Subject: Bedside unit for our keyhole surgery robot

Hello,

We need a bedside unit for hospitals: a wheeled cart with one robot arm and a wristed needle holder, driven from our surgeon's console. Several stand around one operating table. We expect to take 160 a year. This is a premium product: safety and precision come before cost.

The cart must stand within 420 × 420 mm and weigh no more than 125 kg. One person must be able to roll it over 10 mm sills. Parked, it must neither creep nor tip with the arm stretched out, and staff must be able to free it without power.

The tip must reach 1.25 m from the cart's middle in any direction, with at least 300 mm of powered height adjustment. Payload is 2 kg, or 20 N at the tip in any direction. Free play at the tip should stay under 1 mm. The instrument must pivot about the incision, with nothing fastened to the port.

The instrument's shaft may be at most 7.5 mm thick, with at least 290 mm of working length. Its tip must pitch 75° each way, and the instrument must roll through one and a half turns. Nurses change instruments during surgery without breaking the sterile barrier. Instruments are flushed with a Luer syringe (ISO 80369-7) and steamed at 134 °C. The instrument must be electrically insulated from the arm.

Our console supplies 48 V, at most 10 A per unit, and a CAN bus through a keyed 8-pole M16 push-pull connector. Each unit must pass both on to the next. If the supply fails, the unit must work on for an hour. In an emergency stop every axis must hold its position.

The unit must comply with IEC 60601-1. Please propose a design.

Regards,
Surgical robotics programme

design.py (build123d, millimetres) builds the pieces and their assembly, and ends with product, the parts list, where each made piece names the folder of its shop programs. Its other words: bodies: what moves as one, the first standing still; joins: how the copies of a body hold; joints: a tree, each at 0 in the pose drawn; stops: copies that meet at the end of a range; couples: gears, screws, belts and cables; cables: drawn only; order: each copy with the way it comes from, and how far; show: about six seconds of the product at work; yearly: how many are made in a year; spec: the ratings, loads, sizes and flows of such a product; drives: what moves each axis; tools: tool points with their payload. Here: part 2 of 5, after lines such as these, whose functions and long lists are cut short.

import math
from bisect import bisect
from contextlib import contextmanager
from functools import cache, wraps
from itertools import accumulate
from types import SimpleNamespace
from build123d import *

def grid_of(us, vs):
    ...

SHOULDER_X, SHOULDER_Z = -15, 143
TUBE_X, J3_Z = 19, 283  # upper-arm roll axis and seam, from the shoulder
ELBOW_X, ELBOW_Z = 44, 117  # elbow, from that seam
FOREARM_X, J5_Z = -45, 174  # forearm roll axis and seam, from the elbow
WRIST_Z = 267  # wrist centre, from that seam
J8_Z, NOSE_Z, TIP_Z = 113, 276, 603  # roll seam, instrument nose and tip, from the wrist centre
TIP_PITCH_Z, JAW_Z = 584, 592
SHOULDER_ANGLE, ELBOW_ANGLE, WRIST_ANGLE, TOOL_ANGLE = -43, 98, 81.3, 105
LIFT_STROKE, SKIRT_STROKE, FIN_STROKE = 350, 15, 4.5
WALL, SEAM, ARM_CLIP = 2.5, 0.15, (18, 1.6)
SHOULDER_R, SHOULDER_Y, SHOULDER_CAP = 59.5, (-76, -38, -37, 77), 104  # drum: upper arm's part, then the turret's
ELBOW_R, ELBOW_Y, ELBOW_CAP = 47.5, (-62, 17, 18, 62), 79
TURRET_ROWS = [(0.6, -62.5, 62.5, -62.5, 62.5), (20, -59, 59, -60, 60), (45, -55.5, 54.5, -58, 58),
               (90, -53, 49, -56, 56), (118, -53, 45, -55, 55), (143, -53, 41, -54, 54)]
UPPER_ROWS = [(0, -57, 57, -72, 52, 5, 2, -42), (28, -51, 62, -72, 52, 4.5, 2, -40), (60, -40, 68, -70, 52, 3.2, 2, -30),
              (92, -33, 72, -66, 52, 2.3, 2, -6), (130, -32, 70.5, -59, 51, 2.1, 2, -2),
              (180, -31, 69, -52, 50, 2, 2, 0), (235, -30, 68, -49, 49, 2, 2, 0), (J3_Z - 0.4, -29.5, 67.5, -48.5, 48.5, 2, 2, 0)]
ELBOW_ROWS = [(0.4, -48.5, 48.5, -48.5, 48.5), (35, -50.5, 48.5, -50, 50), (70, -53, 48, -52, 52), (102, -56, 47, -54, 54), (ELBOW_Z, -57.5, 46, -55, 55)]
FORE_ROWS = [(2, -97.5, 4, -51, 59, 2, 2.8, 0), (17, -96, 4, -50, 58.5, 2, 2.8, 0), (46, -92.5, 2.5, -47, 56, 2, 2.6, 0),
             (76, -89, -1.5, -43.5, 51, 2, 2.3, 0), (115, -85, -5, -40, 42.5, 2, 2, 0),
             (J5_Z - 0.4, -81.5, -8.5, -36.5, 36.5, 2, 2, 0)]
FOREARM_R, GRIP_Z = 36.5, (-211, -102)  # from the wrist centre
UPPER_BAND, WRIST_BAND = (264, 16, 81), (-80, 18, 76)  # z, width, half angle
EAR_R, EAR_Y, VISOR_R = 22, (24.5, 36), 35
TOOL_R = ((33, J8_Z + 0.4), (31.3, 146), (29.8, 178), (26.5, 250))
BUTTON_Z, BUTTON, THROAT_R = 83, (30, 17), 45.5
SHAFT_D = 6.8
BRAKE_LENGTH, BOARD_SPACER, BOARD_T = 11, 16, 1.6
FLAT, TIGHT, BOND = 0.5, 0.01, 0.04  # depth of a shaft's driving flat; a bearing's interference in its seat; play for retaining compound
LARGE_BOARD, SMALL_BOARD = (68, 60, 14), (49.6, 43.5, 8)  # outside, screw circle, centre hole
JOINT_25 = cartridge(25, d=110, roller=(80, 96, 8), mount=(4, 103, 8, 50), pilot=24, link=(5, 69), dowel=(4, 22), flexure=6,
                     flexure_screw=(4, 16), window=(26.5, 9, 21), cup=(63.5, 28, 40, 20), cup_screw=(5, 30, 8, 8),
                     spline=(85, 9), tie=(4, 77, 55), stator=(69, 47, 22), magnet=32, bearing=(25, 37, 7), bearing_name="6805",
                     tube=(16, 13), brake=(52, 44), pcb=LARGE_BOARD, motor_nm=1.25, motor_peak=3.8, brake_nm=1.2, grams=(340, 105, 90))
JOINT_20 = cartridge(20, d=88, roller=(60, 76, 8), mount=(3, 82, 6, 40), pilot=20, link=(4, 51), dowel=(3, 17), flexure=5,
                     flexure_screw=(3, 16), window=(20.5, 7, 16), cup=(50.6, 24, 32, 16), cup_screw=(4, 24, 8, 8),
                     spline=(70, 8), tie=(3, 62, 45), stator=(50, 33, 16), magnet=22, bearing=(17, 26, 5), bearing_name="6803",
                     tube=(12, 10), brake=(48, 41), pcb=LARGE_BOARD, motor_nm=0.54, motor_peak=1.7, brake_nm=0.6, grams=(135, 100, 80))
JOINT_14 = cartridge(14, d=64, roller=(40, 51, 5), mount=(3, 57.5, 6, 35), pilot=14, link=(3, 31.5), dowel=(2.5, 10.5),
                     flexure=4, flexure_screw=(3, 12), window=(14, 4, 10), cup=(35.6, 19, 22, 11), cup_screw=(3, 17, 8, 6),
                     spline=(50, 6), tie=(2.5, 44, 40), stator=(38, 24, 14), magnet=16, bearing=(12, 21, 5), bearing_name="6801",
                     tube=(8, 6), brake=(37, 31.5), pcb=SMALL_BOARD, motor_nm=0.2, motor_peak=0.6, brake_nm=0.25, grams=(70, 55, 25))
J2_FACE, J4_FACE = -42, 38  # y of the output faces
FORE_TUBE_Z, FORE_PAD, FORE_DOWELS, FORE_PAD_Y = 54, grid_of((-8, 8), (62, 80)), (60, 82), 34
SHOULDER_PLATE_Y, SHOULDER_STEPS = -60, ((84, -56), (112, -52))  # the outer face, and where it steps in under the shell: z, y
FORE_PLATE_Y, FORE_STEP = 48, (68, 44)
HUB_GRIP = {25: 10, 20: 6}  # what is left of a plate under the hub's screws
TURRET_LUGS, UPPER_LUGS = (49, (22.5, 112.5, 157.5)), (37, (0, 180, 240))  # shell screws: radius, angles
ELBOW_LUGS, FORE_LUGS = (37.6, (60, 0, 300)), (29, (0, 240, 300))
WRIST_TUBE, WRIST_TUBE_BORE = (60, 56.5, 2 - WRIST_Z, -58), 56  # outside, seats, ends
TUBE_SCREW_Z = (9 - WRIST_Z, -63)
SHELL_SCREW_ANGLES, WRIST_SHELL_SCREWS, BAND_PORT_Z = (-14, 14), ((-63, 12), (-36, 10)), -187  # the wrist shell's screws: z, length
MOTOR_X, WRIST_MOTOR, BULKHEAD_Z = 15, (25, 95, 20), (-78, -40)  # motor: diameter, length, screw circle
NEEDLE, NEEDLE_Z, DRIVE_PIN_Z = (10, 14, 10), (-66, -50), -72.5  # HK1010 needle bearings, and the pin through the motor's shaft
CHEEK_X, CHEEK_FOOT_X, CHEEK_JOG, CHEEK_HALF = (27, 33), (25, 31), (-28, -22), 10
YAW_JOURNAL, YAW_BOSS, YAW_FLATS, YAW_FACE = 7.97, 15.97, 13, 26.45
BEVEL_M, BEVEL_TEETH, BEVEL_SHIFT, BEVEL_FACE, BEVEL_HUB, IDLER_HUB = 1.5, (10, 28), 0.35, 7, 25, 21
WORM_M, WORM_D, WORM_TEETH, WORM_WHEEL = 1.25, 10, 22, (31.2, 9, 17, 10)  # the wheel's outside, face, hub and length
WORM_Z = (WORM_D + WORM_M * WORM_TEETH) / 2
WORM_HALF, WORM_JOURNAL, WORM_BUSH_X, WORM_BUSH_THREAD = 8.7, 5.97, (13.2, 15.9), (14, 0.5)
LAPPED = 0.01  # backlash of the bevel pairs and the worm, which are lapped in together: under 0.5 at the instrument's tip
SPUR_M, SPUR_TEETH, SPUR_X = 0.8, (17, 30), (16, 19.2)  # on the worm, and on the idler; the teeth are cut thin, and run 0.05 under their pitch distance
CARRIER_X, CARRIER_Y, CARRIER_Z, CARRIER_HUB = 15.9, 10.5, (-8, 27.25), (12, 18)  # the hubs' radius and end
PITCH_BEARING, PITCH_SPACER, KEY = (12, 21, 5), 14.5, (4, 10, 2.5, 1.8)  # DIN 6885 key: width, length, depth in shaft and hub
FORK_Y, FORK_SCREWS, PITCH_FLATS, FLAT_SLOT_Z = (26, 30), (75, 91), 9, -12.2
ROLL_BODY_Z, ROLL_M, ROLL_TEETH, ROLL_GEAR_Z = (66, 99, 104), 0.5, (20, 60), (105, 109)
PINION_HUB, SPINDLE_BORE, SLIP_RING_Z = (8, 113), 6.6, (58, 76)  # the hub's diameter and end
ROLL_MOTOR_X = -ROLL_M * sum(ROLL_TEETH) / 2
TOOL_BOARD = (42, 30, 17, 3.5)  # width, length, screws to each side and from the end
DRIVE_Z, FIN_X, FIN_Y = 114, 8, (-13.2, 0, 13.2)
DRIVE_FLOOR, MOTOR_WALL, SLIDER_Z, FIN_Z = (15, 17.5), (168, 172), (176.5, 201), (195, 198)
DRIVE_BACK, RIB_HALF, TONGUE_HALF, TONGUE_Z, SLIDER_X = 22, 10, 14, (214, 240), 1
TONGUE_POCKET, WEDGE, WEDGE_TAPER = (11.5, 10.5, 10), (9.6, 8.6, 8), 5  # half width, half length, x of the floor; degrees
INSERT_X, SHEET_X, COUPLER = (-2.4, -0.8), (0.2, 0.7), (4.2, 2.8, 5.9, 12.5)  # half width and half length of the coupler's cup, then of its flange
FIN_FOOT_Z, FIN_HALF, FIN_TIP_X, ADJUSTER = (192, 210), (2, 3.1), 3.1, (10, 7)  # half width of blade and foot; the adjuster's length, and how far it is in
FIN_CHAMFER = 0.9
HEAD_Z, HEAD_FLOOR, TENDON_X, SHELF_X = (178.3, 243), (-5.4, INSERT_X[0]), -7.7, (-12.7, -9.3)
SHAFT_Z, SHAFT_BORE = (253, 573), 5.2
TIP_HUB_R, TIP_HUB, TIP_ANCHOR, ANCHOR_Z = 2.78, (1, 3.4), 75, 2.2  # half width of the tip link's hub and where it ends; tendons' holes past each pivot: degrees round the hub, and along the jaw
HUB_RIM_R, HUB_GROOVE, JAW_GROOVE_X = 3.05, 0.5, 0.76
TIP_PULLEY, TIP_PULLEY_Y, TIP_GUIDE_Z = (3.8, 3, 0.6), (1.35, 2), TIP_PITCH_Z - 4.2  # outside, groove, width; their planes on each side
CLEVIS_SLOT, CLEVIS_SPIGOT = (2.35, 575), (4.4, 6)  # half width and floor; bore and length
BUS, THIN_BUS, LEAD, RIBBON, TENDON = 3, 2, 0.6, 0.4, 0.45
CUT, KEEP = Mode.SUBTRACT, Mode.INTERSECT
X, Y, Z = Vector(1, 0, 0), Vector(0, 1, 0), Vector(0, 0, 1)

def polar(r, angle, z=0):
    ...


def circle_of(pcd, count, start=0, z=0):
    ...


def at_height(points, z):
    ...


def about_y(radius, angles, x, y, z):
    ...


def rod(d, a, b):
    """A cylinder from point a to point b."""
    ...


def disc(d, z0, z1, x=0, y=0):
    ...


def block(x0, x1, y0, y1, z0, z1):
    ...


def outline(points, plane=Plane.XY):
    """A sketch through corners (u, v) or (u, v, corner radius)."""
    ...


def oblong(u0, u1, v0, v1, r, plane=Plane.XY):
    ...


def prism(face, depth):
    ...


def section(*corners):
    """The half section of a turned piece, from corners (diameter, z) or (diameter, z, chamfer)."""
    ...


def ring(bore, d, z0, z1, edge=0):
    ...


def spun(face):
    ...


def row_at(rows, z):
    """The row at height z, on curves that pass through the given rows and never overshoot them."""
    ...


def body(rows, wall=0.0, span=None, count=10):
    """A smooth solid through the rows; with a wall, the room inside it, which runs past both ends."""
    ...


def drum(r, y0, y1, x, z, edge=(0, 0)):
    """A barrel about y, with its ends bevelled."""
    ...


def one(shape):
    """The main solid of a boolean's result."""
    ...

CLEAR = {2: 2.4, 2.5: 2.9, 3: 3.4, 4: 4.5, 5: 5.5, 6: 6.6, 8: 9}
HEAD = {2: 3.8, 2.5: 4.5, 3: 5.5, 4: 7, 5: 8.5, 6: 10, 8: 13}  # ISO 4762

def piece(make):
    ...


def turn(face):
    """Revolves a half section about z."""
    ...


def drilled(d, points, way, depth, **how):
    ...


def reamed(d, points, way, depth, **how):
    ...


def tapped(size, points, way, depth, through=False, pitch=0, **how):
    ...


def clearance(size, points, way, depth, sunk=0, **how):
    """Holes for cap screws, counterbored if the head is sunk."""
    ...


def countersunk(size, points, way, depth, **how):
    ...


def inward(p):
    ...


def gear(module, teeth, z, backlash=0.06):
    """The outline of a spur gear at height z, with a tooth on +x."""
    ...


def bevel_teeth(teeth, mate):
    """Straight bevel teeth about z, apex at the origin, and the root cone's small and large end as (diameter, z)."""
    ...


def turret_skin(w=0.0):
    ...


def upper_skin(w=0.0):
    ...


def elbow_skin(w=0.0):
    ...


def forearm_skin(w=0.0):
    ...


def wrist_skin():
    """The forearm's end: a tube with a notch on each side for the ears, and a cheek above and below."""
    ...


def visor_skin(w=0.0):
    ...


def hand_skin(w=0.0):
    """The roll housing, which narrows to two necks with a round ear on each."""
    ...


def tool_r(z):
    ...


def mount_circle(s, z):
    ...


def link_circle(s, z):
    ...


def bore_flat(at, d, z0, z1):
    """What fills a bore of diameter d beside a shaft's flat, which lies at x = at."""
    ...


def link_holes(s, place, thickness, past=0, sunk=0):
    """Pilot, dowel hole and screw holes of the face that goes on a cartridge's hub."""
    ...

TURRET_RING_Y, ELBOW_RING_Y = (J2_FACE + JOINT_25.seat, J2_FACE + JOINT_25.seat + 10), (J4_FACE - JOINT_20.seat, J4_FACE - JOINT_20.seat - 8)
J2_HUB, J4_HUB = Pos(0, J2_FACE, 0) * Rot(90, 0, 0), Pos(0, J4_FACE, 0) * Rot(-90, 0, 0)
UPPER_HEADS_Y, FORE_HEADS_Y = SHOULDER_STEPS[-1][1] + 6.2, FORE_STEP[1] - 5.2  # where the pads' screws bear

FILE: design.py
@piece
def make_forearm_plate():
    """Its two dowels carry the elbow's torque into the tube."""
    y, end, x, (step, thin) = FORE_PLATE_Y, FORE_PAD[-1][1] + 7, FOREARM_X, FORE_STEP
    face = Plane.XZ.offset(-y)
    with BuildPart() as p:
        add(rod(68, (0, y, 0), (0, FORE_PAD_Y, 0)))
        add(prism(outline([(-30, -14), (10, 32), (x + 15, 44, 20), (x + 15, end, 5), (x - 15, end, 5), (x - 15, 32, 12), (-36.5, 18, 12)], face),
                  (0, FORE_PAD_Y - y, 0)))
        add([drum(JOINT_20.d / 2 + 2, FORE_PAD_Y, J4_FACE, 0, 0), block(-70, 0, thin, y, step, end)], mode=CUT)
        link_holes(JOINT_20, J4_HUB, y - J4_FACE, sunk=y - J4_FACE - HUB_GRIP[20])
        clearance(5, [(x + u, thin, z) for u, z in FORE_PAD], -Y, thin - FORE_PAD_Y, thin - FORE_HEADS_Y, above=y - thin)
        reamed(5.02, [(x, thin, z) for z in FORE_DOWELS], -Y, thin - FORE_PAD_Y, above=y - thin)
        tapped(2.5, about_y(*FORE_LUGS, 0, y, 0), -Y, y - J4_FACE, True)
    return p


@piece
def make_forearm_tube():
    s, z0, pad = JOINT_14, FORE_TUBE_Z, FORE_PAD[-1][1] + 7
    z1 = J5_Z - s.seat
    with BuildPart() as p:
        turn(section((s.spline[0], z0, 2), (75, z0, 1), (75, pad), (s.d, pad + 10), (s.d, z1, 0.4), (s.spline[0], z1, 0.5)))
        add(block(-40, 40, FORE_PAD_Y, 40, z0, pad + 10), mode=CUT)
        tapped(s.mount[0], mount_circle(s, z1), -Z, 9)
        tapped(5, [(x, FORE_PAD_Y, z) for x, z in FORE_PAD], -Y, 11.5, True)
        reamed(4.98, [(0, FORE_PAD_Y, z) for z in FORE_DOWELS], -Y, 9.3)
    return p


def tube_screws(d, z):
    return circle_of(d, 4, 45, z)


def sleeve_screws(d, z):
    return [polar(d / 2, a, z) for a in SHELL_SCREW_ANGLES]


@piece
def make_tube_foot():
    d, bore = WRIST_TUBE[:2]
    with BuildPart() as p:
        turn(section((JOINT_14.pilot, 0, 0.4), (d, 0, 0.4), (d, 2), (bore - 0.05, 2),
                     (bore - 0.05, 14, 0.6), (38.5, 14, 0.5), (38.5, 5), (JOINT_14.pilot, 5, 0.4)))
        clearance(JOINT_14.link[0], link_circle(JOINT_14, 5), -Z, 5)
        reamed(JOINT_14.dowel[0] + 0.02, [(0, -JOINT_14.dowel[1], 5)], -Z, 5)
        tapped(2.5, circle_of(SMALL_BOARD[1], 3, 30, 14), -Z, 6)
        tapped(3, tube_screws(bore - 0.05, TUBE_SCREW_Z[0] + WRIST_Z) + sleeve_screws(bore - 0.05, TUBE_SCREW_Z[0] + WRIST_Z), inward, 5)
    return p


@piece
def make_wrist_tube():
    d, bore, z0, z1 = WRIST_TUBE
    with BuildPart() as p:
        turn(section((bore, z0, 0.3), (d, z0), (d, z1), (bore, z1, 0.3), (bore, BULKHEAD_Z[0] - 1),
                     (WRIST_TUBE_BORE, BULKHEAD_Z[0] - 1.5), (WRIST_TUBE_BORE, z0 + 13.5), (bore, z0 + 13)))
        clearance(3, [q for z in TUBE_SCREW_Z for q in tube_screws(d, z)] + sleeve_screws(d, TUBE_SCREW_Z[0]) + circle_of(d, 2, 0, WRIST_SHELL_SCREWS[0][0]),
                  inward, 2.2)
        drilled(5, circle_of(d, 2, 0, BAND_PORT_Z), inward, 2.2)  # leads of the light band
    return p


# ---- Wrist
CHEEK_SCREWS = {3: (6.4, -52, 4.8), 2.5: (7, -43.5, 4.5)}  # a pair of each size: y, z, depth of thread; the upper pair holds against the bevel wheel's thrust
WRIST_MOTOR_SCREWS = grid_of((-MOTOR_X, MOTOR_X), (-WRIST_MOTOR[2] / 2, WRIST_MOTOR[2] / 2))


def cheek_screws(size, x):
    y, z, _ = CHEEK_SCREWS[size]
    return [(x, -y, z), (x, y, z)]


def cheek_plan(grow, x):
    h, end = CHEEK_HALF + grow, WRIST_TUBE[3] + 1.5 - grow
    return outline([(-h, end, 3.2), (h, end, 3.2), (h, h, h - 0.5), (-h, h, h - 0.5)], Plane.YZ.offset(x))


@piece
def make_bulkhead():
    (d, bore, _, step), (z0, z1) = WRIST_TUBE, BULKHEAD_Z
    with BuildPart() as p:
        turn(section((7, z0, 0.5), (bore - 0.05, z0, 0.6), (bore - 0.05, step), (d, step), (d, z1, 0.4), (7, z1, 1)))
        with PolarLocations(0, 2):
            add(prism(cheek_plan(0.02, CHEEK_FOOT_X[0]), (10, 0, 0)), mode=CUT)  # the walls of these slots take the cheeks' moments
        reamed(NEEDLE[1] - 0.02, circle_of(2 * MOTOR_X, 2, 0, z1), -Z, z1 - z0)
        clearance(3, at_height(WRIST_MOTOR_SCREWS, z1), -Z, z1 - z0)
        for s, size in grid_of((-1, 1), CHEEK_SCREWS):
            tapped(size, cheek_screws(size, s * CHEEK_FOOT_X[0]), X * -s, CHEEK_SCREWS[size][2])
        tapped(3, tube_screws(bore - 0.05, TUBE_SCREW_Z[1]) + circle_of(bore - 0.05, 2, 0, WRIST_SHELL_SCREWS[0][0]), inward, 4.9)
    return p


@piece
def make_cheek():
    """Cranked outward, to pass the bevel wheel."""
    (x0, x1), (inner, outer), h = CHEEK_X, CHEEK_FOOT_X, CHEEK_HALF
    with BuildPart() as p:
        extrude(cheek_plan(0, inner), x1 - inner, X)
        add([block(inner, x0, -h, h, CHEEK_JOG[1], h), block(outer, x1, -h, h, WRIST_TUBE[3], CHEEK_JOG[0])], mode=CUT)
        reamed(10, [(x1, 0, 0)], -X, x1 - x0)
        for size in CHEEK_SCREWS:
            countersunk(size, cheek_screws(size, outer), -X, outer - inner)
        tapped(3, [(outer, 0, WRIST_SHELL_SCREWS[1][0])], -X, outer - inner, True)
    return p


@piece
def make_gearmotor(d, length, boss, screw, circle):
    """The case of a gearmotor, behind z = 0."""
    with BuildPart() as p:
        turn(section((boss[2] + 0.1, boss[1]), (boss[0], boss[1]), (boss[0], 0), (d, 0), (d, -length), (0, -length), (0, -6), (boss[2] + 0.1, -6)))
        if screw:
            tapped(screw, circle_of(circle, 2, 90), -Z, 2 * screw + 1.5)
    return p


@piece
def make_motor_shaft(d, length, pin):
    """With a hole for a cross pin (its diameter and height), or else with a flat."""
    with BuildPart() as p:
        turn(ring(0, d, -6, length))
        add(rod(pin[0], (-d, 0, pin[1]), (d, 0, pin[1])) if pin else block(d / 2 - FLAT, d, -d, d, 4, length), mode=CUT)
    return p


PINION_Z, PINION_BORE, DRIVE_COLLAR = (-23, -15), 7, 12  # the bevel pinion's seat, from its apex
PINION_PHASE, SPUR_PHASE = 180 / BEVEL_TEETH[0], 180 + 180 / SPUR_TEETH[0]
WORM_FLAT, WORM_TURN = WORM_JOURNAL / 2 - FLAT, (90 - WRIST_ANGLE) * WORM_TEETH


def drive_shaft_section(stock=0.0):
    """The needles run on its middle, which keeps some stock for grinding."""
    z0, step, race = BULKHEAD_Z[0] + 1.8, NEEDLE_Z[0] - 0.2, NEEDLE[0] - 0.01 + stock
    return section((6.02, z0, 0.3), (DRIVE_COLLAR, z0, 0.4), (DRIVE_COLLAR, step), (race, step), (race, PINION_Z[0], 0.3),
                   (PINION_BORE, PINION_Z[0], 0.4), (PINION_BORE, PINION_Z[1], 0.3), (0, PINION_Z[1]), (0, z0 + 8.8), (6.02, z0 + 8.8))


@piece
def make_drive_shaft():
    with BuildPart() as p:
        turn(drive_shaft_section())
        add(block(PINION_BORE / 2 - FLAT, 6, -6, 6, PINION_Z[0] + 0.6, PINION_Z[1]), mode=CUT)
        reamed(1.98, [(DRIVE_COLLAR / 2, 0, DRIVE_PIN_Z)], -X, DRIVE_COLLAR)
    return p


@piece
def make_bevel_pinion():
    (teeth, small, large), bore, end = bevel_teeth(*BEVEL_TEETH), PINION_BORE + BOND, -PINION_Z[0]
    with BuildPart() as p:
        turn(section((bore, small[1]), small, large, (11.5, large[1] + 0.3), (11.5, end), (bore, end, 0.5)))
        add([*teeth, Rot(0, 0, -PINION_PHASE) * bore_flat(PINION_BORE / 2 - FLAT, bore, small[1], end - 0.7)])
    return p


@piece
def make_bevel_wheel(yaw):
    """Its apex is the origin; the yaw wheel has a long hub and two flats in its bore, the pitch wheel one flat."""
    teeth, small, large = bevel_teeth(*BEVEL_TEETH[::-1])
    back, hub, flats = YAW_FACE - MOTOR_X, (CARRIER_X if yaw else SPUR_X[1]) - MOTOR_X, (YAW_FLATS + BOND) / 2
    with BuildPart() as p:
        turn(section((0, hub), (BEVEL_HUB, hub), (BEVEL_HUB, small[1]), small, large, (large[0] - 3, back), (0, back)))
        add(teeth)
        if yaw:
            add(disc(YAW_BOSS + BOND, 0, back) & block(-flats, flats, -9, 9, 0, back), mode=CUT)
        else:
            add(disc(IDLER_HUB + BOND, 0, back) & block(FLAT - IDLER_HUB / 2 - 0.02, 11, -11, 11, 0, back), mode=CUT)
    return p


@piece
def make_gear_guard():
    """Keeps fingers and drape out of a bevel pair's mesh; the ears pass it at full yaw."""
    back, side, low, foot = CHEEK_FOOT_X[0] - 0.1, 9.6, PINION_Z[0] - 0.3, BULKHEAD_Z[1]
    wedge = prism(outline([(0, 0), (-30, -33), (30, -33)], Plane.YZ), (30, 0, 0))
    with BuildPart() as p:
        extrude(oblong(MOTOR_X - 2, back, -side - 1.3, side + 1.3, 0, Plane.XY.offset(low)), 4.5, Z)
        add([rod(48, (18.5, 0, 0), (back, 0, 0)) & wedge, block(back - 1.4, back, -CHEEK_HALF, CHEEK_HALF, foot, low + 1)])
        add([rod(44, (18.4, 0, 0), (back, 0, 0)), disc(2 * side, low - 1, 0, MOTOR_X) & block(0, 30, -12, 12, low + 1, 0),
             block(0, back - 1.4, -side, side, foot, 0)], mode=CUT)
        add(block(back - 4.4, back, -CHEEK_HALF, CHEEK_HALF, foot, foot + 2))  # bonded to the bulkhead
    return p


WHEEL_ROOM = ((16, 3.1, 10), (WORM_BUSH_X[0], 5.1, 14.5))  # in the carrier: half length, corner radius, how far up


def wheel_pocket(half_length, corner, top):
    side, r = WORM_WHEEL[3] / 2 + 0.2, CARRIER_HUB[0]
    return prism(oblong(-half_length, half_length, -side, side, corner, Plane.XY.offset(-r)), Z * (top + r))


@piece
def make_carrier():
    """The worm and its wheel run in it, packed with grease."""
    a, b, (z0, z1), (r, end) = CARRIER_X, CARRIER_Y, CARRIER_Z, CARRIER_HUB
    face = Plane.XZ.offset(-end)
    with BuildPart() as p:
        extrude(outline([(-b, z0), (b, z0), (b, z1, 5), (-b, z1, 5)], Plane.YZ.offset(-a)), 2 * a, X)
        extrude(outline([(-r, -r, r - 0.02), (r, -r, r - 0.02), (r, r, r - 0.02), (-r, r, 1)], face), 2 * end, -Y)  # its corner carries the read head
        fillet([e for e in p.edges().filter_by(Axis.Y) if abs(e.center().Z - z0) < 0.01 and abs(e.center().X) < r], 3.1)
        add([rod(YAW_JOURNAL, (s * a, 0, 0), (s * (CHEEK_X[0] + 4), 0, 0)) for s in (-1, 1)])
        add(rod(YAW_BOSS, (-a, 0, 0), (-YAW_FACE, 0, 0)))
        add(rod(YAW_BOSS, (a, 0, 0), (YAW_FACE, 0, 0)) & block(0, 30, -9, 9, -YAW_FLATS / 2, YAW_FLATS / 2))  # the yaw wheel drives it by two flats
        add([wheel_pocket(*room) for room in WHEEL_ROOM], mode=CUT)
        tapped(WORM_BUSH_THREAD[0], [(a, 0, WORM_Z)], -X, 2 * a, True, WORM_BUSH_THREAD[1])
        drilled(18, [(0, end, 0)], -Y, 2 * end)
        add([rod(PITCH_BEARING[1] - TIGHT, (0, s * end, 0), (0, s * (end - PITCH_BEARING[2]), 0)) for s in (-1, 1)], mode=CUT)
        for s in (-1, 1):
            tapped(2.5, [(0, s * b, WORM_Z)], Y * -s, b - 6.3, True)
    return p


WORM_LEAD, WORM_TIP = math.pi * WORM_M, WORM_D + 2 * WORM_M


def worm_section(stock=0.0):
    half, seat, end = WORM_HALF, WORM_JOURNAL + stock, WORM_BUSH_X[1]
    return section((0, -SPUR_X[1]), (seat, -SPUR_X[1], 0.3), (seat, -half), (WORM_TIP, -half), (WORM_TIP, half), (seat, half), (seat, end, 0.3), (0, end))


def worm_groove(r):
    """Half the width of the worm's groove at a radius."""
    return WORM_LEAD / 4 + (r - WORM_D / 2) * math.tan(math.radians(20))


@piece
def make_worm():
    """One start, right hand."""
    root, tip = WORM_D / 2 - 1.25 * WORM_M, WORM_TIP / 2 + 0.2
    groove = Solid.sweep(outline([(root, -worm_groove(root)), (tip, -worm_groove(tip)), (tip, worm_groove(tip)), (root, worm_groove(root))], Plane.XZ),
                         Wire([Edge.make_helix(WORM_LEAD, WORM_LEAD, WORM_D / 2)]), is_frenet=True)
    with BuildPart() as p:
        turn(worm_section())
        for k in range(-3, 3):
            add(Pos(0, 0, k * WORM_LEAD) * groove, mode=CUT)
        add(block(WORM_FLAT, 4, -4, 4, -SPUR_X[1], -SPUR_X[0]), mode=CUT)
    return p


@piece
def make_worm_bush():
    """Finely threaded: a pin spanner sets the thrust bearings free of play, and threadlocker keeps them so."""
    with BuildPart() as p:
        turn(ring(6, WORM_BUSH_THREAD[0], *WORM_BUSH_X, 0.2))
        drilled(1.5, circle_of(9.5, 2, 0, WORM_BUSH_X[1]), -Z, WORM_BUSH_X[1] - WORM_BUSH_X[0])
    return p


def worm_wheel_gap(z):
    """What the worm's thread sweeps out of the wheel at height z, with the gap on +x."""
    pitch_r, tip = WORM_M * WORM_TEETH / 2, WORM_TIP / 2 + 0.2 * WORM_M
    radii = [tip - (tip - max(abs(z), 3)) * k / 60 for k in range(61)]
    thread = [(WORM_Z - math.sqrt(max(r * r - z * z, 0)), WORM_LEAD * math.asin(min(max(z / r, -1), 1)) / math.tau,
               (WORM_LEAD + LAPPED) / 2 - worm_groove(r)) for r in radii]  # distance from the wheel's axis, middle, half thickness

    def edge(r, side):
        reach = [(side * (math.atan2(x, h) + (middle - x) / pitch_r) + half_width / pitch_r)
                 for h, middle, half_width in thread if h <= r for x in (math.sqrt(r * r - h * h), -math.sqrt(r * r - h * h))]
        return polar(r, side * math.degrees(max(reach)), z)

    root, rim = thread[0][0] + 0.001, min(WORM_WHEEL[0] / 2, WORM_Z - math.sqrt(max((WORM_D / 2 - WORM_M) ** 2 - z * z, 0))) + 0.3
    left, right = ([edge(root + (rim - root) * k / 6, side) for k in range(7)] for side in (-1, 1))
    sides = [Edge.make_spline(points, parameters=list(range(7))) for points in (left, right[::-1])]
    return Wire([sides[0], Edge.make_line(left[-1], right[-1]), sides[1], Edge.make_line(right[0], left[0])])


@piece
def make_worm_wheel():
    """Throated, so that it touches the worm along a line."""
    (d, face, hub, length), bore = WORM_WHEEL, PITCH_BEARING[0] + BOND
    gap = Solid.make_loft([worm_wheel_gap((face + 0.2) * (k / 8 - 0.5)) for k in range(9)])
    half_section = [(bore, length / 2, 0.3), (hub, length / 2), (hub, face / 2), (d - 2.4, face / 2), (d, face / 2 - 1.5)]
    with BuildPart() as p:
        turn(section(*half_section, *((c[0], -c[1], *c[2:]) for c in half_section[::-1])))
        add(Solid.make_torus(WORM_Z, WORM_D / 2 - WORM_M), mode=CUT)
        with PolarLocations(0, WORM_TEETH, 180 / WORM_TEETH):
            add(gap, mode=CUT)
        add(block(-bore / 2 - KEY[3], bore / 2 + KEY[3], -KEY[0] / 2, KEY[0] / 2, -length, length), mode=CUT)
    return p


def worm_spur_bore(z):
    """Seen from the spur's own frame, the worm's flat lies at this angle."""
    bore = Face(Wire.make_circle((WORM_JOURNAL + BOND) / 2)) & oblong(-4, WORM_FLAT + 0.02, -4, 4, 0)
    return Pos(0, 0, z) * Rot(0, 0, 180 - WORM_TURN - SPUR_PHASE) * bore.face()


@piece
def make_worm_gear():
    with BuildPart() as p:
        extrude(gear(SPUR_M, SPUR_TEETH[0], SPUR_X[0]), SPUR_X[1] - SPUR_X[0], Z)
        extrude(worm_spur_bore(0), 30, Z, mode=CUT)
    return p


IDLER_BUSH = (16, 18, 10)


@piece
def make_idler():
    """Runs on a bush on the carrier's boss, and takes the pitch drive across the yaw joint."""
    with BuildPart() as p:
        turn(ring(IDLER_BUSH[1], IDLER_HUB, SPUR_X[0], YAW_FACE, 0.3))
        extrude(gear(SPUR_M, SPUR_TEETH[1], SPUR_X[0]) - Face(Wire.make_circle(IDLER_HUB / 2 - 0.5, Plane.XY.offset(SPUR_X[0]))), SPUR_X[1] - SPUR_X[0], Z)
        add(block(IDLER_HUB / 2 - FLAT, 12, -8, 8, SPUR_X[1], 30), mode=CUT)
    return p


KEYSEAT_X = PITCH_BEARING[0] / 2 - KEY[2]


def key_plan():
    return oblong(-KEY[0] / 2, KEY[0] / 2, -KEY[1] / 2, KEY[1] / 2, KEY[0] / 2 - 0.001, Plane.YZ.offset(KEYSEAT_X))


@piece
def make_pitch_shaft():
    end = FORK_Y[1] - 0.1
    with BuildPart() as p:
        turn(ring(0, PITCH_BEARING[0] + TIGHT, -end, end, 0.3))
        add([block(s * PITCH_FLATS / 2 - s * 0.01, s * 7, -7, 7, t * FORK_Y[0] - t * 0.1, t * end) for s in (-1, 1) for t in (-1, 1)], mode=CUT)
        with PolarLocations(0, 2):
            add(prism(key_plan(), (KEY[0], 0, 0)), mode=CUT)
        for s in (-1, 1):
            tapped(4, [(0, 0, s * end)], Z * -s, 9)
    return p


@piece
def make_key():
    with BuildPart() as p:
        extrude(key_plan(), KEY[0], X)
    return p


@piece
def make_pitch_spacer():
    """Four of them clamp the worm wheel and both bearings between the fork's arms."""
    with BuildPart() as p:
        turn(ring(PITCH_BEARING[0] + 0.05, PITCH_SPACER, 0, FORK_Y[0] - CARRIER_HUB[1], 0.3))
    return p


@piece
def make_fork_arm():
    y0, y1 = FORK_Y
    face, slot = Plane.XZ.offset(-y1), (PITCH_BEARING[0] + BOND) / 2
    with BuildPart() as p:
        extrude(outline([(-10, -11, 9), (10, -11, 9), (10, 8, 10), (7.5, 16, 10), (7.5, FORK_SCREWS[1] + 6, 3),
                         (-7.5, FORK_SCREWS[1] + 6, 3), (-7.5, 16, 10), (-10, 8, 10)], face), y1 - y0, -Y)
        extrude(oblong(-PITCH_FLATS / 2, PITCH_FLATS / 2, -slot, slot, 1.7, face), y1 - y0, -Y, mode=CUT)
        countersunk(4, [(0, y1, z) for z in FORK_SCREWS], -Y, y1 - y0)
    return p


# ---- Roll unit and fin drives
ROLL_MOTOR_SCREWS = [(ROLL_MOTOR_X, y) for y in (-6.5, 6.5)]
HAND_BOARD_X, ROLL_BOARD_Z = 18, ROLL_BODY_Z[0] + 2 + TOOL_BOARD[3]


@piece
def make_roll_body():
    z0, z1, z2 = ROLL_BODY_Z
    y = FORK_Y[0]
    with BuildPart() as p:
        extrude(outline([(8, -y), (8, -13, 6), (14, -7, 6), (14, 7, 6), (8, 13, 6), (8, y), (-8, y), (-8, 11, 8),
                         (-11.8, 5, 8), (-11.8, -5, 8), (-8, -11, 8), (-8, -y)], Plane.XY.offset(z0)), z1 - z0, Z)
        add(disc(59, z1, z2) & block(-40, 40, -y, y, z1, z2))
        drilled(18, [(0, 0, z2)], -Z, z2 - z0)
        add([disc(21 - TIGHT, z0, z0 + 5), disc(21 - TIGHT, z2 - 5, z2)], mode=CUT)
        reamed(7, [(ROLL_MOTOR_X, 0, z2)], -Z, z2 - z1)
        clearance(2, at_height(ROLL_MOTOR_SCREWS, z2), -Z, z2 - z1, 2.1)
        for s in (-1, 1):
            tapped(4, [(0, s * y, z) for z in FORK_SCREWS], Y * -s, 7.1)
        tapped(2.5, [(8, s * TOOL_BOARD[2], ROLL_BOARD_Z) for s in (-1, 1)], -X, 6)
        tapped(2.5, [polar(29.5, a, (z1 + z2) / 2) for a in SHELL_SCREW_ANGLES], inward, 7)
    return p


SPINDLE_SCREWS = [q[:2] for q in circle_of(18, 3)]


@piece
def make_spindle():
    (z0, _, z2), (g0, g1) = ROLL_BODY_Z, ROLL_GEAR_Z
    with BuildPart() as p:
        turn(section((SPINDLE_BORE, z0 - 10, 0.5), (12, z0 - 10, 0.7), (12, z0 - 0.5), (12.01, z0), (12.01, z2), (14.5, z2), (14.5, g0),
                     (26, g0), (26, DRIVE_Z, 0.3), (9.97, DRIVE_Z), (9.97, DRIVE_Z + 2, 0.3), (SPINDLE_BORE, DRIVE_Z + 2, 0.4)))
        extrude(gear(ROLL_M, ROLL_TEETH[1], g0, 0.04), g1 - g0, Z)
        add(disc(SPINDLE_BORE, g0, g1), mode=CUT)
        tapped(3, at_height(SPINDLE_SCREWS, DRIVE_Z), -Z, DRIVE_Z - g0, True)
    return p


@piece
def make_roll_pinion():
    (z0, z1), (hub, end) = ROLL_GEAR_Z, PINION_HUB
    with BuildPart() as p:
        turn(ring(3.02, hub, z0, end))
        extrude(gear(ROLL_M, ROLL_TEETH[0], z0, 0.04), z1 - z0, Z)
        add(disc(3.02, z0, z1), mode=CUT)
        tapped(2, [(hub / 2, 0, (z1 + end) / 2)], -X, hub / 2 - 1.1, True)
    return p


@piece
def make_roll_scale():
    z = ROLL_BODY_Z[0]
    with BuildPart() as p:
        turn(section((12.05, z), (14.5, z), (14.5, z - 1), (22, z - 1), (22, z - 2.7), (14.5, z - 2.7), (14.5, z - 3), (12.05, z - 3)))
    return p


@piece
def make_tool_board():
    w, length, side, end = TOOL_BOARD
    with BuildPart() as p:
        extrude(oblong(-w / 2, w / 2, -end, length - end, 2), BOARD_T, Z)
        drilled(2.7, [(-side, 0, 0), (side, 0, 0)], Z, BOARD_T)
    return p


DRIVE_BASE, DRIVE_TOP = DRIVE_Z + 6, -14
COVER_SCREW_AT = [(y, DRIVE_Z + 3) for y in (-6, 6)]


def about_tongue(half_width, half_length, r, x):
    middle = sum(TONGUE_Z) / 2
    return oblong(-half_width, half_width, middle - half_length, middle + half_length, r, Plane.YZ.offset(x))


def tongue_pocket():
    return prism(about_tongue(*TONGUE_POCKET[:2], 3.1, SLIDER_X), X * (TONGUE_POCKET[2] - SLIDER_X))


@piece
def make_drive_frame():
    """Its back rib runs on as a tongue, whose pocket takes the instrument's thrust and moments."""
    (x0, x1), (w0, w1), lip, (start, end) = DRIVE_FLOOR, MOTOR_WALL, SLIDER_Z[1] + FIN_STROKE, TONGUE_Z
    edge = [(19.5, DRIVE_Z, 0), (19.5, lip + 1, 0), (TONGUE_HALF, lip + 4.5, 8.5), (TONGUE_HALF, end, 2)]
    with BuildPart() as p:
        extrude(outline([(DRIVE_BACK, DRIVE_Z), (DRIVE_BACK, end), (SLIDER_X, end), (SLIDER_X, start), (x0 - 3, start), (x0 - 3, lip), (x0, lip), (x0, w1),
                         (1.5, w1), (1.5, w0), (x0, w0), (x0, DRIVE_BASE), (DRIVE_TOP, DRIVE_BASE), (DRIVE_TOP, DRIVE_Z)], Plane.XZ.offset(-19.5)), 39, -Y)
        extrude(outline(edge + [(-y, z, r) for y, z, r in edge[::-1]], Plane.YZ.offset(-20)), 50, X, mode=KEEP)
        add([block(x1, 30, s * RIB_HALF, s * 20, DRIVE_Z, end) for s in (-1, 1)], mode=CUT)
        add(tongue_pocket(), mode=CUT)
        reamed(10, [(0, 0, DRIVE_Z)], Z, DRIVE_BASE - DRIVE_Z)
        clearance(3, at_height(SPINDLE_SCREWS, DRIVE_Z), Z, DRIVE_BASE - DRIVE_Z)
        tapped(8, [(FIN_X, 0, w1)], -Z, w1 - w0, True, 0.75)
        tapped(8, [(FIN_X, y, w0) for y in FIN_Y[::2]], Z, w1 - w0, True, 0.75)
        drilled(8.1, [(FIN_X, 0, end)], -Z, end - start)  # ways for the drill and tap of the motors' threads
        drilled(8.1, [(FIN_X, y, DRIVE_Z) for y in FIN_Y[::2]], Z, DRIVE_BASE - DRIVE_Z)
        tapped(2.5, [(DRIVE_TOP, s * TOOL_BOARD[2], DRIVE_Z + 3.5) for s in (-1, 1)], X, 5.5)
        tapped(2.5, [(DRIVE_BACK, y, z) for y, z in COVER_SCREW_AT], -X, 6)
    return p


LEAD_SCREW_Z, CROSS_PIN_Z = (MOTOR_WALL[1] + 0.3, SLIDER_Z[1] - 4), MOTOR_WALL[1] + 1.6


@piece
def make_lead_screw():
    """M6, 1 mm lead."""
    z0, z1 = LEAD_SCREW_Z
    with BuildPart() as p:
        turn(section((3.02, z0), (4.6, z0), (4.6, z0 + 2), (6, z0 + 2.7), (6, z1, 0.7), (0, z1), (0, z0 + 5), (3.02, z0 + 5)))
        drilled(1, [(2.3, 0, CROSS_PIN_Z)], -X, 4.6)
    return p


def about_fin(half_width, half_length, r, x, y=0):
    middle = sum(FIN_Z) / 2
    return oblong(y - half_width, y + half_width, middle - half_length, middle + half_length, r, Plane.YZ.offset(x))


def slider_cup():
    """For the drape's coupler."""
    return prism(about_fin(*COUPLER[:2], 1.3, SLIDER_X - FIN_X), X * 3)


@piece
def make_slider():
    z0, z1 = SLIDER_Z
    with BuildPart() as p:
        add(block(SLIDER_X - FIN_X, DRIVE_FLOOR[0] - 0.05 - FIN_X, -6.2, 6.2, z0, z1))
        add(slider_cup(), mode=CUT)
        drilled(6.5, [(0, 0, z1)], -Z, z1 - z0 - 12, through=False)
        tapped(6, [(0, 0, z0)], Z, 12, True)
    return p


# ---- Instrument
@piece
def make_fin():
    """The backward tendon is crimped in its heel; the forward one's nipple lies behind the adjuster in its toe."""
    (heel, toe), (blade, foot), sole = FIN_FOOT_Z, FIN_HALF, HEAD_FLOOR[0] - 0.1
    with BuildPart() as p:
        add([block(2 * TENDON_X - sole, sole, -foot, foot, heel, toe), block(sole, FIN_TIP_X, -blade, blade, *FIN_Z)])
        chamfer(p.faces().sort_by(Axis.X)[-1].edges(), FIN_CHAMFER)
        tapped(2.5, [(TENDON_X, 0, toe)], -Z, ADJUSTER[0] + 1)
        drilled(1.5, [(TENDON_X, 0, heel)], Z, toe - heel - ADJUSTER[0] - 1)
    return p


@piece
def make_adjuster():
    with BuildPart() as p:
        turn(ring(0, 2.5, -ADJUSTER[0], 0))
        extrude(outline([polar(2, 60 * k + 30)[:2] for k in range(6)]), 1.7, Z)
        add(disc(0.8, -ADJUSTER[0], 1.7), mode=CUT)
    return p


@piece
def make_pulley(bore, d, groove, width):
    rim = 0.1 * width
    with BuildPart() as p:
        turn(section((bore, 0), (d, 0), (d, rim), (groove, 0.25 * width), (groove, 0.75 * width), (d, width - rim), (d, width), (bore, width)))
    return p

def strand_in_shaft(end, s):
    """Where a tendon passes the seal, and on which side of the tip's pivot it runs: a jaw has one on each, so that its loop keeps its length."""
    if end == "tip":
        return -1.9 * s, 0, -s
    across = -s if end == "jaw 1" else s
    return (-across * (1.3 if end == "jaw 1" else 0.9), -s * (1.1 if end == "jaw 1" else 1.7), across)


@piece
def make_tendon_seal():
    """A plug squeezed 11 % by the shaft's bore, a little way behind the clevis."""
    z = SHAFT_Z[1] - CLEVIS_SPIGOT[1] - 3
    with BuildPart() as p:
        turn(ring(0, SHAFT_BORE + 0.6, z - 3, z))
        drilled(TENDON, [(*strand_in_shaft(end, s)[:2], z) for end in ("jaw 1", "tip", "jaw 2") for s in (-1, 1)], -Z, 3)
    return p


@piece
def make_clevis():
    z, top, (bore, spigot), (slot, floor) = SHAFT_Z[1], TIP_PITCH_Z + 1.8, CLEVIS_SPIGOT, CLEVIS_SLOT
    with BuildPart() as p:
        turn(section((bore, z - spigot), (SHAFT_BORE - BOND, z - spigot, 0.1), (SHAFT_BORE - BOND, z), (SHAFT_D, z), (SHAFT_D, top, 0.4), (bore, top)))
        add(block(-4, 4, -slot, slot, floor, top), mode=CUT)
        reamed(1.98, [(0, SHAFT_D / 2, pin) for pin in (TIP_PITCH_Z, TIP_GUIDE_Z)], -Y, SHAFT_D)
    return p


JAW_SLOT_Z = JAW_Z - 3.65


@piece
def make_tip_link():
    """Pitches in the clevis, and carries the jaws across it."""
    z, r = TIP_PITCH_Z, TIP_HUB_R
    with BuildPart() as p:
        extrude(outline([(-r, z - r, r - 0.02), (r, z - r, r - 0.02), (r, JAW_Z + 2.2), (1.55, JAW_Z + 2.2), (1.55, JAW_SLOT_Z, 0.8),
                         (-1.55, JAW_SLOT_Z, 0.8), (-1.55, JAW_Z + 2.2), (-r, JAW_Z + 2.2)], Plane.XZ.offset(-1.75)), 3.5, -Y)
        add([block(-3, 3, s * TIP_HUB[0], s * 2, z - 3, z + TIP_HUB[1]) for s in (-1, 1)], mode=CUT)
        add([rod(2 * HUB_RIM_R, (0, s * HUB_GROOVE / 2, z), (0, s * TIP_HUB[0], z)) for s in (-1, 1)])  # the rims of the tendon's groove
        add(block(-3, 3, -HUB_GROOVE / 2, HUB_GROOVE / 2, z, z + 3.2) - rod(2 * r - 0.04, (0, -1, z), (0, 1, z)), mode=CUT)  # which runs on round the hub
        reamed(2.03, [(0, TIP_HUB[0], z)], -Y, 2 * TIP_HUB[0])
        reamed(1.98, [(r, 0, JAW_Z)], -X, 2 * r)
        drilled(0.8, about_y(r + TENDON / 2, (TIP_ANCHOR, 180 - TIP_ANCHOR), 0, TIP_HUB[0], z), -Y, 2 * TIP_HUB[0])
    return p


JAW_FACE_Y = 0.02


def jaw_blank():
    z, tip, r, face = JAW_Z, TIP_Z, TIP_HUB_R, JAW_FACE_Y
    side = [(-r, z - r, r - 0.02), (r, z - r, r - 0.02), (r, z + 3.5, 6), (1.1, tip, 0.5), (face, tip), (face, z + r, 0.8), (-r, z + r, 1.9)]
    rims = [rod(2 * HUB_RIM_R, (x, 0, z), (JAW_GROOVE_X + s * HUB_GROOVE / 2, 0, z)) for x, s in ((0.02, -1), (1.5, 1))]
    return one((prism(outline(side, Plane.YZ.offset(-1.5)), (3, 0, 0)) - block(-2, 0.02, -3, 3, z - 3, z + 3.6)).fuse(*rims).clean())


@piece
def make_jaw():
    with BuildPart() as p:
        add(jaw_blank())
        drilled(2.1, [(1.5, 0, JAW_Z)], -X, 1.48)
        drilled(0.6, [(JAW_GROOVE_X, TIP_HUB_R, JAW_Z + ANCHOR_Z)], -Y, 2 * TIP_HUB_R)
    return p

# ---- Arm shells. Each pair has a half that is screwed to the frame, and a half that clips onto it.
def clip(seat, width=8, thickness=1.2):
    """A hook of the clipped half. The seat lies on the inner wall at the seam, x outward and z into the other half."""
    back = -1.2 - thickness
    side = [(back, -9), (1.3, -9), (1.3, -5.5), (-1.2, -5.5), (-1.2, 4.2), (-0.32, 4.2), (-0.32, 4.7), (-1.7, 7), (back, 7)]
    return seat * prism(outline(side, Plane.XZ.offset(-width / 2)), (0, -width, 0))


def catch(seat, width=8):
    return seat * block(-1.1, 1.3, -width / 2, width / 2, SEAM, 4.15)


def seats(rows, places, way):
    """Clip seats on a lofted link whose seam is at y = 0; each place is (z, -1 or 1 for the side)."""
    x = lambda z, side: row_at(rows, z)[1 if side < 0 else 2] - side * WALL
    return [Plane((x(z, side), 0, z), Vector(8 * side, 0, -side * (x(z + 4, side) - x(z - 4, side))), Y * way) for z, side in places]


def tube_seats(r, zs):
    return [Plane((0, s * r, z), Y * s, X) for z in zs for s in (-1, 1)]


def half(axis, side, gap=SEAM):
    return block(side * gap, side * 400, -400, 400, -400, 1000) if axis is X else block(-400, 400, side * gap, side * 400, -400, 1000)


def facing(x, y, z, way):
    """The place of a round cap, whose z points out along y."""
    return Pos(x, y, z) * Rot(-90 * way, 0, 0)


def cap_seat(d, r, place):
    add(place * spun(section((d - 1.6, -9), (2 * r - 4, -9), (2 * r - 4, -4.5), (2 * r - 11, -1), (d - 1.6, -1))))
    add([place * disc(d + 0.6, -2.3, 1), place * disc(d - 1.6, -9, 0)], mode=CUT)


def lugs(radius, angles, x, z, y0, y1, reach, size, cap_y):
    """Ears inside a drum for the screws that hold a shell; the driver comes through the cap's opening."""
    wide = HEAD[size] + 0.9 if size < 3 else 9
    for a, q in zip(angles, about_y(radius, angles, x, y0, z)):
        add([rod(wide, q, (q[0], y1, q[2])), Pos(x, 0, z) * Rot(0, -a, 0) * block(radius, reach, y0, y1, -wide / 2, wide / 2)])
        add([rod(CLEAR[size], q, (q[0], y1, q[2])), rod(HEAD[size] + 0.4, (q[0], y1, q[2]), (q[0], cap_y, q[2]))], mode=CUT)


@piece
def make_cap(d):
    r = d / 2
    corners = [(r - 1.5, 0, 0), (r - 0.5, 0, 0), (r, 0, -0.5), (r, 0, -2.3), (r - 4, 0, -2.3), (0, 0, -3.2), (0, 0, -1.2)]
    hook = outline([(r - 2.25, -2), (r - 0.95, -2), (r - 0.95, -8.95), (r - 0.1, -9.55), (r - 0.1, -9.9), (r - 1.2, -11.5), (r - 2.25, -11.5)], Plane.XZ)  # its ramp lets a blade lift the cap
    with BuildPart() as p:
        revolve(Face(Wire([Edge.make_three_point_arc(corners[-1], (r / 2, 0, -0.9), corners[0]), *Wire.make_polygon(corners, close=False).edges()])), Axis.Z)
        with PolarLocations(0, 3, 80):
            add(Solid.revolve(hook, 20, Axis.Z))
    return p


def band(z, width, angle, r0, r1, grow=0.0):
    """An arc of a light band about +x, with round corners."""
    reach = angle + math.degrees(grow / r0)
    arc = Solid.revolve(outline([(r0, z - width / 2 - grow), (r1, z - width / 2 - grow), (r1, z + width / 2 + grow), (r0, z + width / 2 + grow)], Plane.XZ),
                        2 * reach, Axis.Z).rotate(Axis.Z, -reach)
    return arc.fillet(5 + grow, [e for e in arc.edges().filter_by(GeomType.LINE) if abs(e.tangent_at(0).Z) < 0.1])


UPPER_LENS_R, WRIST_LENS_R = (46.3, 48.8), (FOREARM_R - WALL, FOREARM_R + 0.1)


@piece
def make_lens(size, radii):
    with BuildPart() as p:
        add(band(*size, radii[0] - 4, radii[1] + 2))
        revolve(ring(2 * radii[0], 2 * radii[1], size[0] - 20, size[0] + 20), Axis.Z, mode=KEEP)
    return p


@piece
def make_led_strip(r, z, angle):
    with BuildPart() as p:
        add(Solid.revolve(ring(2 * r - 2, 2 * r, z - 3, z + 3), 2 * angle, Axis.Z).rotate(Axis.Z, -angle))
    return p


@cache
def turret_wall():
    plug = Rot(0, 0, 40) * prism(oblong(-11, 11, 17, 27, 4.9, Plane.YZ.offset(50)), X * 20) & body(TURRET_ROWS, -0.8, (10, 35), 4)
    return one(turret_skin() + plug - turret_skin(WALL) - rod(JOINT_25.d + 2, (SHOULDER_X, -38, SHOULDER_Z), (SHOULDER_X, -30, SHOULDER_Z)))


TURRET_CAP = facing(SHOULDER_X, SHOULDER_Y[3], SHOULDER_Z, 1)
TURRET_CLIPS = seats(TURRET_ROWS, grid_of((28, 72), (-1, 1)), 1)


@piece
def make_turret_shell():
    with BuildPart() as p:
        add(turret_wall() & half(Y, 1))
        cap_seat(SHOULDER_CAP, SHOULDER_R, TURRET_CAP)
        lugs(*TURRET_LUGS, SHOULDER_X, SHOULDER_Z, TURRET_RING_Y[1], TURRET_RING_Y[1] + 4, SHOULDER_R - 1.5, 3, SHOULDER_Y[3] - 2)
        add([catch(s, ARM_CLIP[0]) for s in TURRET_CLIPS])
    return p


@piece
def make_turret_cover():
    with BuildPart() as p:
        add(turret_wall() & half(Y, -1))
        add([clip(s, *ARM_CLIP) for s in TURRET_CLIPS])
    return p


@cache
def upper_wall():
    windows = [Pos(TUBE_X, 0, 0) * Rot(0, 0, a) * band(*UPPER_BAND, 42, 52, 0.05) for a in (90, 270)]
    blister = Pos(row_at(UPPER_ROWS, 112)[2] + 1.8 - 48, -4, 112) * Rot(0, 0, 90) * Solid.make_sphere(48) & block(66, 80, -24, 16, 90, 134)
    return one((upper_skin() + blister - upper_skin(WALL)).cut(rod(JOINT_25.d + 2, (0, -37, 0), (0, -41, 0)), *windows))


def upper_tongue(grow):
    """The tube's domed end goes with the inner half, so that the outer half can pass the shoulder plate."""
    return block(-23 - grow, 46 + grow, -41 - grow, 5, 0, 92 + grow)


UPPER_CAP = facing(0, SHOULDER_Y[0], 0, -1)
UPPER_CLIPS = seats(UPPER_ROWS, grid_of((160, 196), (-1, 1)), -1)


@piece
def make_upper_shell():
    with BuildPart() as p:
        add(one((upper_wall() & half(Y, -1)) - upper_tongue(SEAM)))
        cap_seat(SHOULDER_CAP, SHOULDER_R, UPPER_CAP)
        lugs(*UPPER_LUGS, 0, 0, SHOULDER_PLATE_Y, SHOULDER_PLATE_Y - 4, SHOULDER_R - 1.5, 3, SHOULDER_Y[0] + 2)
        add([catch(s, ARM_CLIP[0]) for s in UPPER_CLIPS])
    return p


@piece
def make_upper_cover():
    with BuildPart() as p:
        add(one((upper_wall() & (half(Y, 1) + upper_tongue(-SEAM))) - rod(2 * SHOULDER_R + 2, (0, -50, 0), (0, 80, 0))))
        add([clip(s, *ARM_CLIP) for s in UPPER_CLIPS])
    return p


@cache
def elbow_wall():
    return one(elbow_skin() - elbow_skin(WALL) - rod(JOINT_20.d + 1.6, (ELBOW_X, 10, ELBOW_Z), (ELBOW_X, 20, ELBOW_Z)))


ELBOW_CAP_AT = facing(ELBOW_X, ELBOW_Y[0], ELBOW_Z, -1)
ELBOW_CLIPS = seats(ELBOW_ROWS, [(22, -1), (22, 1), (50, 1), (82, -1)], -1)


@piece
def make_elbow_shell():
    with BuildPart() as p:
        add(elbow_wall() & half(Y, -1))
        cap_seat(ELBOW_CAP, ELBOW_R, ELBOW_CAP_AT)
        lugs(*ELBOW_LUGS, ELBOW_X, ELBOW_Z, ELBOW_RING_Y[1], ELBOW_RING_Y[1] - 3, ELBOW_R - 1.5, 2.5, ELBOW_Y[0])
        add([catch(s, ARM_CLIP[0]) for s in ELBOW_CLIPS])
    return p


@piece
def make_elbow_cover():
    with BuildPart() as p:
        add(elbow_wall() & half(Y, 1))
        add([clip(s, *ARM_CLIP) for s in ELBOW_CLIPS])
    return p


ELBOW_KEY_Z, SWITCH = 33, (5, 2.5)


def elbow_key_outline(grow=0.0):
    return prism(oblong(-13 - grow, 13 + grow, ELBOW_KEY_Z - 7.5 - grow, ELBOW_KEY_Z + 7.5 + grow, 4, Plane.YZ.offset(-105)), (25, 0, 0))


def fore_patch(w):
    return body(FORE_ROWS, w, (15, 52), 4)


ELBOW_SWITCH = Plane((row_at(FORE_ROWS, ELBOW_KEY_Z)[1] + 1.55 + SWITCH[1], 6, ELBOW_KEY_Z), z_dir=(-1, 0.1, 0.12)).location


@cache
def forearm_wall():
    openings = [rod(2 * ELBOW_R - 4.6, (0, 10, 0), (0, 21, 0)), elbow_key_outline(0.3) - fore_patch(1.25), ELBOW_SWITCH * disc(SWITCH[0] + 0.05, -1, 4)]
    return one((forearm_skin() - forearm_skin(WALL)).cut(*openings))


def forearm_tongue(grow):
    return block(-64 - grow, 0 + grow, -5, 21 + grow, 0, 53.5 + grow)


FORE_CAP = facing(0, ELBOW_Y[3], 0, 1)
FORE_CLIPS = seats(FORE_ROWS, [(62, -1), (108, 1), (135, -1), (135, 1)], 1)


@piece
def make_forearm_shell():
    with BuildPart() as p:
        add(one((forearm_wall() & half(Y, 1)) - forearm_tongue(SEAM)))
        cap_seat(ELBOW_CAP, ELBOW_R, FORE_CAP)
        lugs(*FORE_LUGS, 0, 0, FORE_PLATE_Y, FORE_PLATE_Y + 3, ELBOW_R - 1.5, 2.5, ELBOW_Y[3] - 2)
        add([catch(s, ARM_CLIP[0]) for s in FORE_CLIPS])
    return p


@piece
def make_forearm_cover():
    with BuildPart() as p:
        add(one((forearm_wall() & (half(Y, -1) + forearm_tongue(-SEAM))) - rod(2 * ELBOW_R + 2.6, (0, -70, 0), (0, 30, 0))))
        add([clip(s, *ARM_CLIP) for s in FORE_CLIPS])
    return p


def key_pip(switch):
    """The switch is slid up to it, and glued there."""
    return switch * disc(2.5, SWITCH[1] + 0.05, SWITCH[1] + 1.5)


@piece
def make_elbow_key():
    """Bonded at one end; the rest bends in onto the switch."""
    with BuildPart() as p:
        add((elbow_key_outline() & fore_patch(-0.8)) - fore_patch(1.2))
        add(fore_patch(0.4) & block(-110, -70, -7, 20, 0, 60), mode=CUT)
        add(key_pip(ELBOW_SWITCH))
    return p


def bosses(places, d, size):
    """Screw bosses of a round shell, from its skin down to a tube of diameter d; each place is (radius of the skin, angle, z)."""
    add([rod(9, polar(d / 2 - 2, a, z), polar(r - 1, a, z)) - disc(d, z - 6, z + 6) for r, a, z in places])
    countersunk(size, [polar(r - 0.3, a, z) for r, a, z in places], inward, places[0][0] - d / 2, above=1)


def tube_rib(side, z0, z1):
    """Steadies a round shell on the wrist tube."""
    return block(side * (WRIST_TUBE[0] / 2 + 0.15), side * (FOREARM_R - 1.5), -1, 1, z0, z1)


REAR_CLIPS = tube_seats(FOREARM_R - WALL, (-252, -226))


@piece
def make_sleeve(side):
    with BuildPart() as p:
        add(spun(ring(2 * (FOREARM_R - WALL), 2 * FOREARM_R, 0.4 - WRIST_Z, GRIP_Z[0] - SEAM, 0.4)) & half(X, side))
        add(tube_rib(side, GRIP_Z[0] - 14, GRIP_Z[0] - 2))
        if side > 0:
            bosses([(FOREARM_R, a, TUBE_SCREW_Z[0]) for a in SHELL_SCREW_ANGLES], WRIST_TUBE[0], 3)
        add([(catch if side > 0 else clip)(s) for s in REAR_CLIPS])
    return p


@piece
def make_grip():
    (z0, z1), d, bore = GRIP_Z, 2 * FOREARM_R + 0.6, 2 * (FOREARM_R - WALL)
    with BuildPart() as p:
        turn(ring(bore, d, z0, z1, 0.5))
        with PolarLocations(0, 4):
            add(tube_rib(1, z0 + 3, z1 - 3))
    return p


def wheel_room(side):
    """Round a bevel wheel."""
    step = CHEEK_FOOT_X[0] - 0.1
    return Rot(0, 90 * side, 0) * spun(section((0, 18.5), (44, 18.5), (44, step), (41.6, step), (38.4, CHEEK_X[0]), (0, CHEEK_X[0])))


@piece
def make_wrist_shell():
    (on_tube, _), (on_cheek, _) = WRIST_SHELL_SCREWS
    with BuildPart() as p:
        add(wrist_skin() & half(X, 1))
        add([disc(2 * (FOREARM_R - WALL), -120, -29.5), band(*WRIST_BAND, 29, 40, 0.05), wheel_room(1)], mode=CUT)
        add(prism(cheek_plan(0.3, 20), (CHEEK_X[1] + 0.1 - 20, 0, 0)) & block(0, 40, -20, 20, -30, 20), mode=CUT)
        add(disc(2 * (FOREARM_R - WALL), -30, -20) & block(-25.3, 25.3, -40, 40, -30, -20), mode=CUT)  # the ears swing through here
        add(block(20, CHEEK_X[1] + 1.9, -5, 5, -30, 9.3), mode=CUT)  # room for the yaw sensor and its lead
        bosses([(FOREARM_R, 0, on_tube)], WRIST_TUBE[0], 3)
        add([rod(9, (CHEEK_FOOT_X[1], 0, on_cheek), (FOREARM_R - 1, 0, on_cheek)), tube_rib(1, GRIP_Z[1] + 2, GRIP_Z[1] + 12)])
        countersunk(3, [(FOREARM_R - 0.3, 0, on_cheek)], -X, FOREARM_R - CHEEK_FOOT_X[1], above=1)
    return p


@piece
def make_visor():
    x, y = CHEEK_FOOT_X[0] - 0.3, 23.5
    horn = prism(outline([(0, 0), (34, 40), (-34, 40)], Plane.YZ.offset(-40)), (80, 0, 0)) - rod(38.6, (-40, 0, 0), (40, 0, 0))
    with BuildPart() as p:
        add(visor_skin() - visor_skin(2))
        add(block(-x, x, -30, 30, 2, 40) + horn, mode=KEEP)
        add([block(-15, 15, -30, 30, -5, PITCH_SPACER / 2 + 0.6), wheel_room(1), wheel_room(-1)], mode=CUT)
        add([rod(7, (0, s * CARRIER_Y, WORM_Z), (0, s * (y - 1), WORM_Z)) for s in (-1, 1)])
        for s in (-1, 1):
            countersunk(2.5, [(0, s * y, WORM_Z)], Y * -s, y - CARRIER_Y)
    return p


KEY_ANGLES, KEY_R, KEY_SWITCH = (270, 30, 150), 33, 19
HAND_SWITCH = Rot(0, 0, KEY_SWITCH) * Pos(KEY_R - 0.1 - SWITCH[1], 0, BUTTON_Z) * Rot(0, 90, 0)
HAND_CLIPS = tube_seats(30.7, (108.4,)) + [Plane((0, y, THROAT_R + WALL), -Z, X) for y in (-11, 11)]


def key_outline(grow=0.0):
    w, h = BUTTON[0] / 2 + grow, BUTTON[1] / 2 + grow
    return prism(oblong(-w, w, BUTTON_Z - h, BUTTON_Z + h, 4.5, Plane.YZ.offset(20)), (20, 0, 0))


@piece
def make_wrist_key():
    """Bonded at one end; the rest bends in onto the switch."""
    with BuildPart() as p:
        add(key_outline() & spun(ring(2 * KEY_R, 2 * KEY_R + 4, 60, 110)))
        add(disc(2 * KEY_R + 1.6, 60, 110) & block(0, 40, -8, 20, 60, 110), mode=CUT)
        add(key_pip(HAND_SWITCH))
    return p


@piece
def make_hand_shell(side):
    recess = key_outline(0.3) - disc(2 * KEY_R - 0.1, 60, 110)
    bezel = key_outline(2.5) & spun(ring(2 * KEY_R, 2 * KEY_R + 3.8, 60, 110))
    ear_seam = spun(ring(2 * EAR_R - 4.6, 2 * EAR_R - 3.6, EAR_Y[1] - 5.5, EAR_Y[1]))
    with BuildPart() as p:
        add(one((hand_skin() - hand_skin(WALL)).fuse(*(Rot(0, 0, a) * bezel for a in KEY_ANGLES))) & half(X, side))
        add([rod(PITCH_SPACER + 0.8, (0, -FORK_Y[0], 0), (0, FORK_Y[0], 0)), block(-4, 4, 20, FORK_Y[0], FLAT_SLOT_Z - 1, FLAT_SLOT_Z + 1)], mode=CUT)
        add([Rot(a, 0, 0) * ear_seam - block(-12, 12, -40, 40, 0, 40) for a in (-90, 90)], mode=CUT)
        add([Rot(0, 0, a) * cut for a in KEY_ANGLES for cut in (recess, HAND_SWITCH * disc(SWITCH[0] + 0.05, -1, 4))], mode=CUT)
        if side > 0:
            bosses([(33.6, a, sum(ROLL_BODY_Z[1:]) / 2) for a in SHELL_SCREW_ANGLES], 59, 2.5)
        add([(catch if side > 0 else clip)(s) for s in HAND_CLIPS])
    return p


# ---- Covers of the fin drives, and the instrument's head
def cone(z0, z1, w=0.0):
    zs = [z0, *(z for _, z in TOOL_R if z0 + 1 < z < z1 - 1), z1]
    return Rot(0, 0, 10) * spun(section((0, z0), *[(2 * (tool_r(z) - w), z) for z in zs], (0, z1)))


CAP_Z, CAP_TAB = TOOL_R[1][1], 5
CAP_CLIPS = [Plane((0, s * (tool_r(CAP_Z - CAP_TAB) - 2), CAP_Z - CAP_TAB), Y * s, -Z) for s in (-1, 1)]


def latch_bump(s):
    z1 = CAP_Z - CAP_TAB
    return Solid.make_loft([Wire([Edge.make_ellipse(a, b, Plane((0, s * (tool_r(z) - 0.8), z)))])
                            for z, a, b in ((z1 - 19, 2.5, 1), (z1 - 10, 5.5, 2), (z1, 7.5, 3.6))])


def cap_tabs(grow):
    """The drape cap reaches back over its two clips."""
    z = CAP_Z - CAP_TAB - grow
    return prism(outline([(-10 - grow, CAP_Z + 1), (-5.5 - grow, z, 2), (5.5 + grow, z, 2), (10 + grow, CAP_Z + 1)], Plane.XZ.offset(-40)), (0, -80, 0))


@piece
def make_drive_cover():
    z0, z1 = TOOL_R[0][1], CAP_Z - SEAM
    with BuildPart() as p:
        add([cone(z0, z1), latch_bump(1), latch_bump(-1)])
        add([cone(z0 - 1, z1 + 1, 2), cap_tabs(SEAM)], mode=CUT)
        add(block(DRIVE_BACK, 40, -14, 14, z0, DRIVE_Z + 7) & cone(z0, z1, 1))
        add([catch(s) for s in CAP_CLIPS])
        clearance(2.5, [(31, y, z) for y, z in COVER_SCREW_AT], -X, 31 - DRIVE_BACK, 31 - DRIVE_BACK - 5, above=3)
    return p
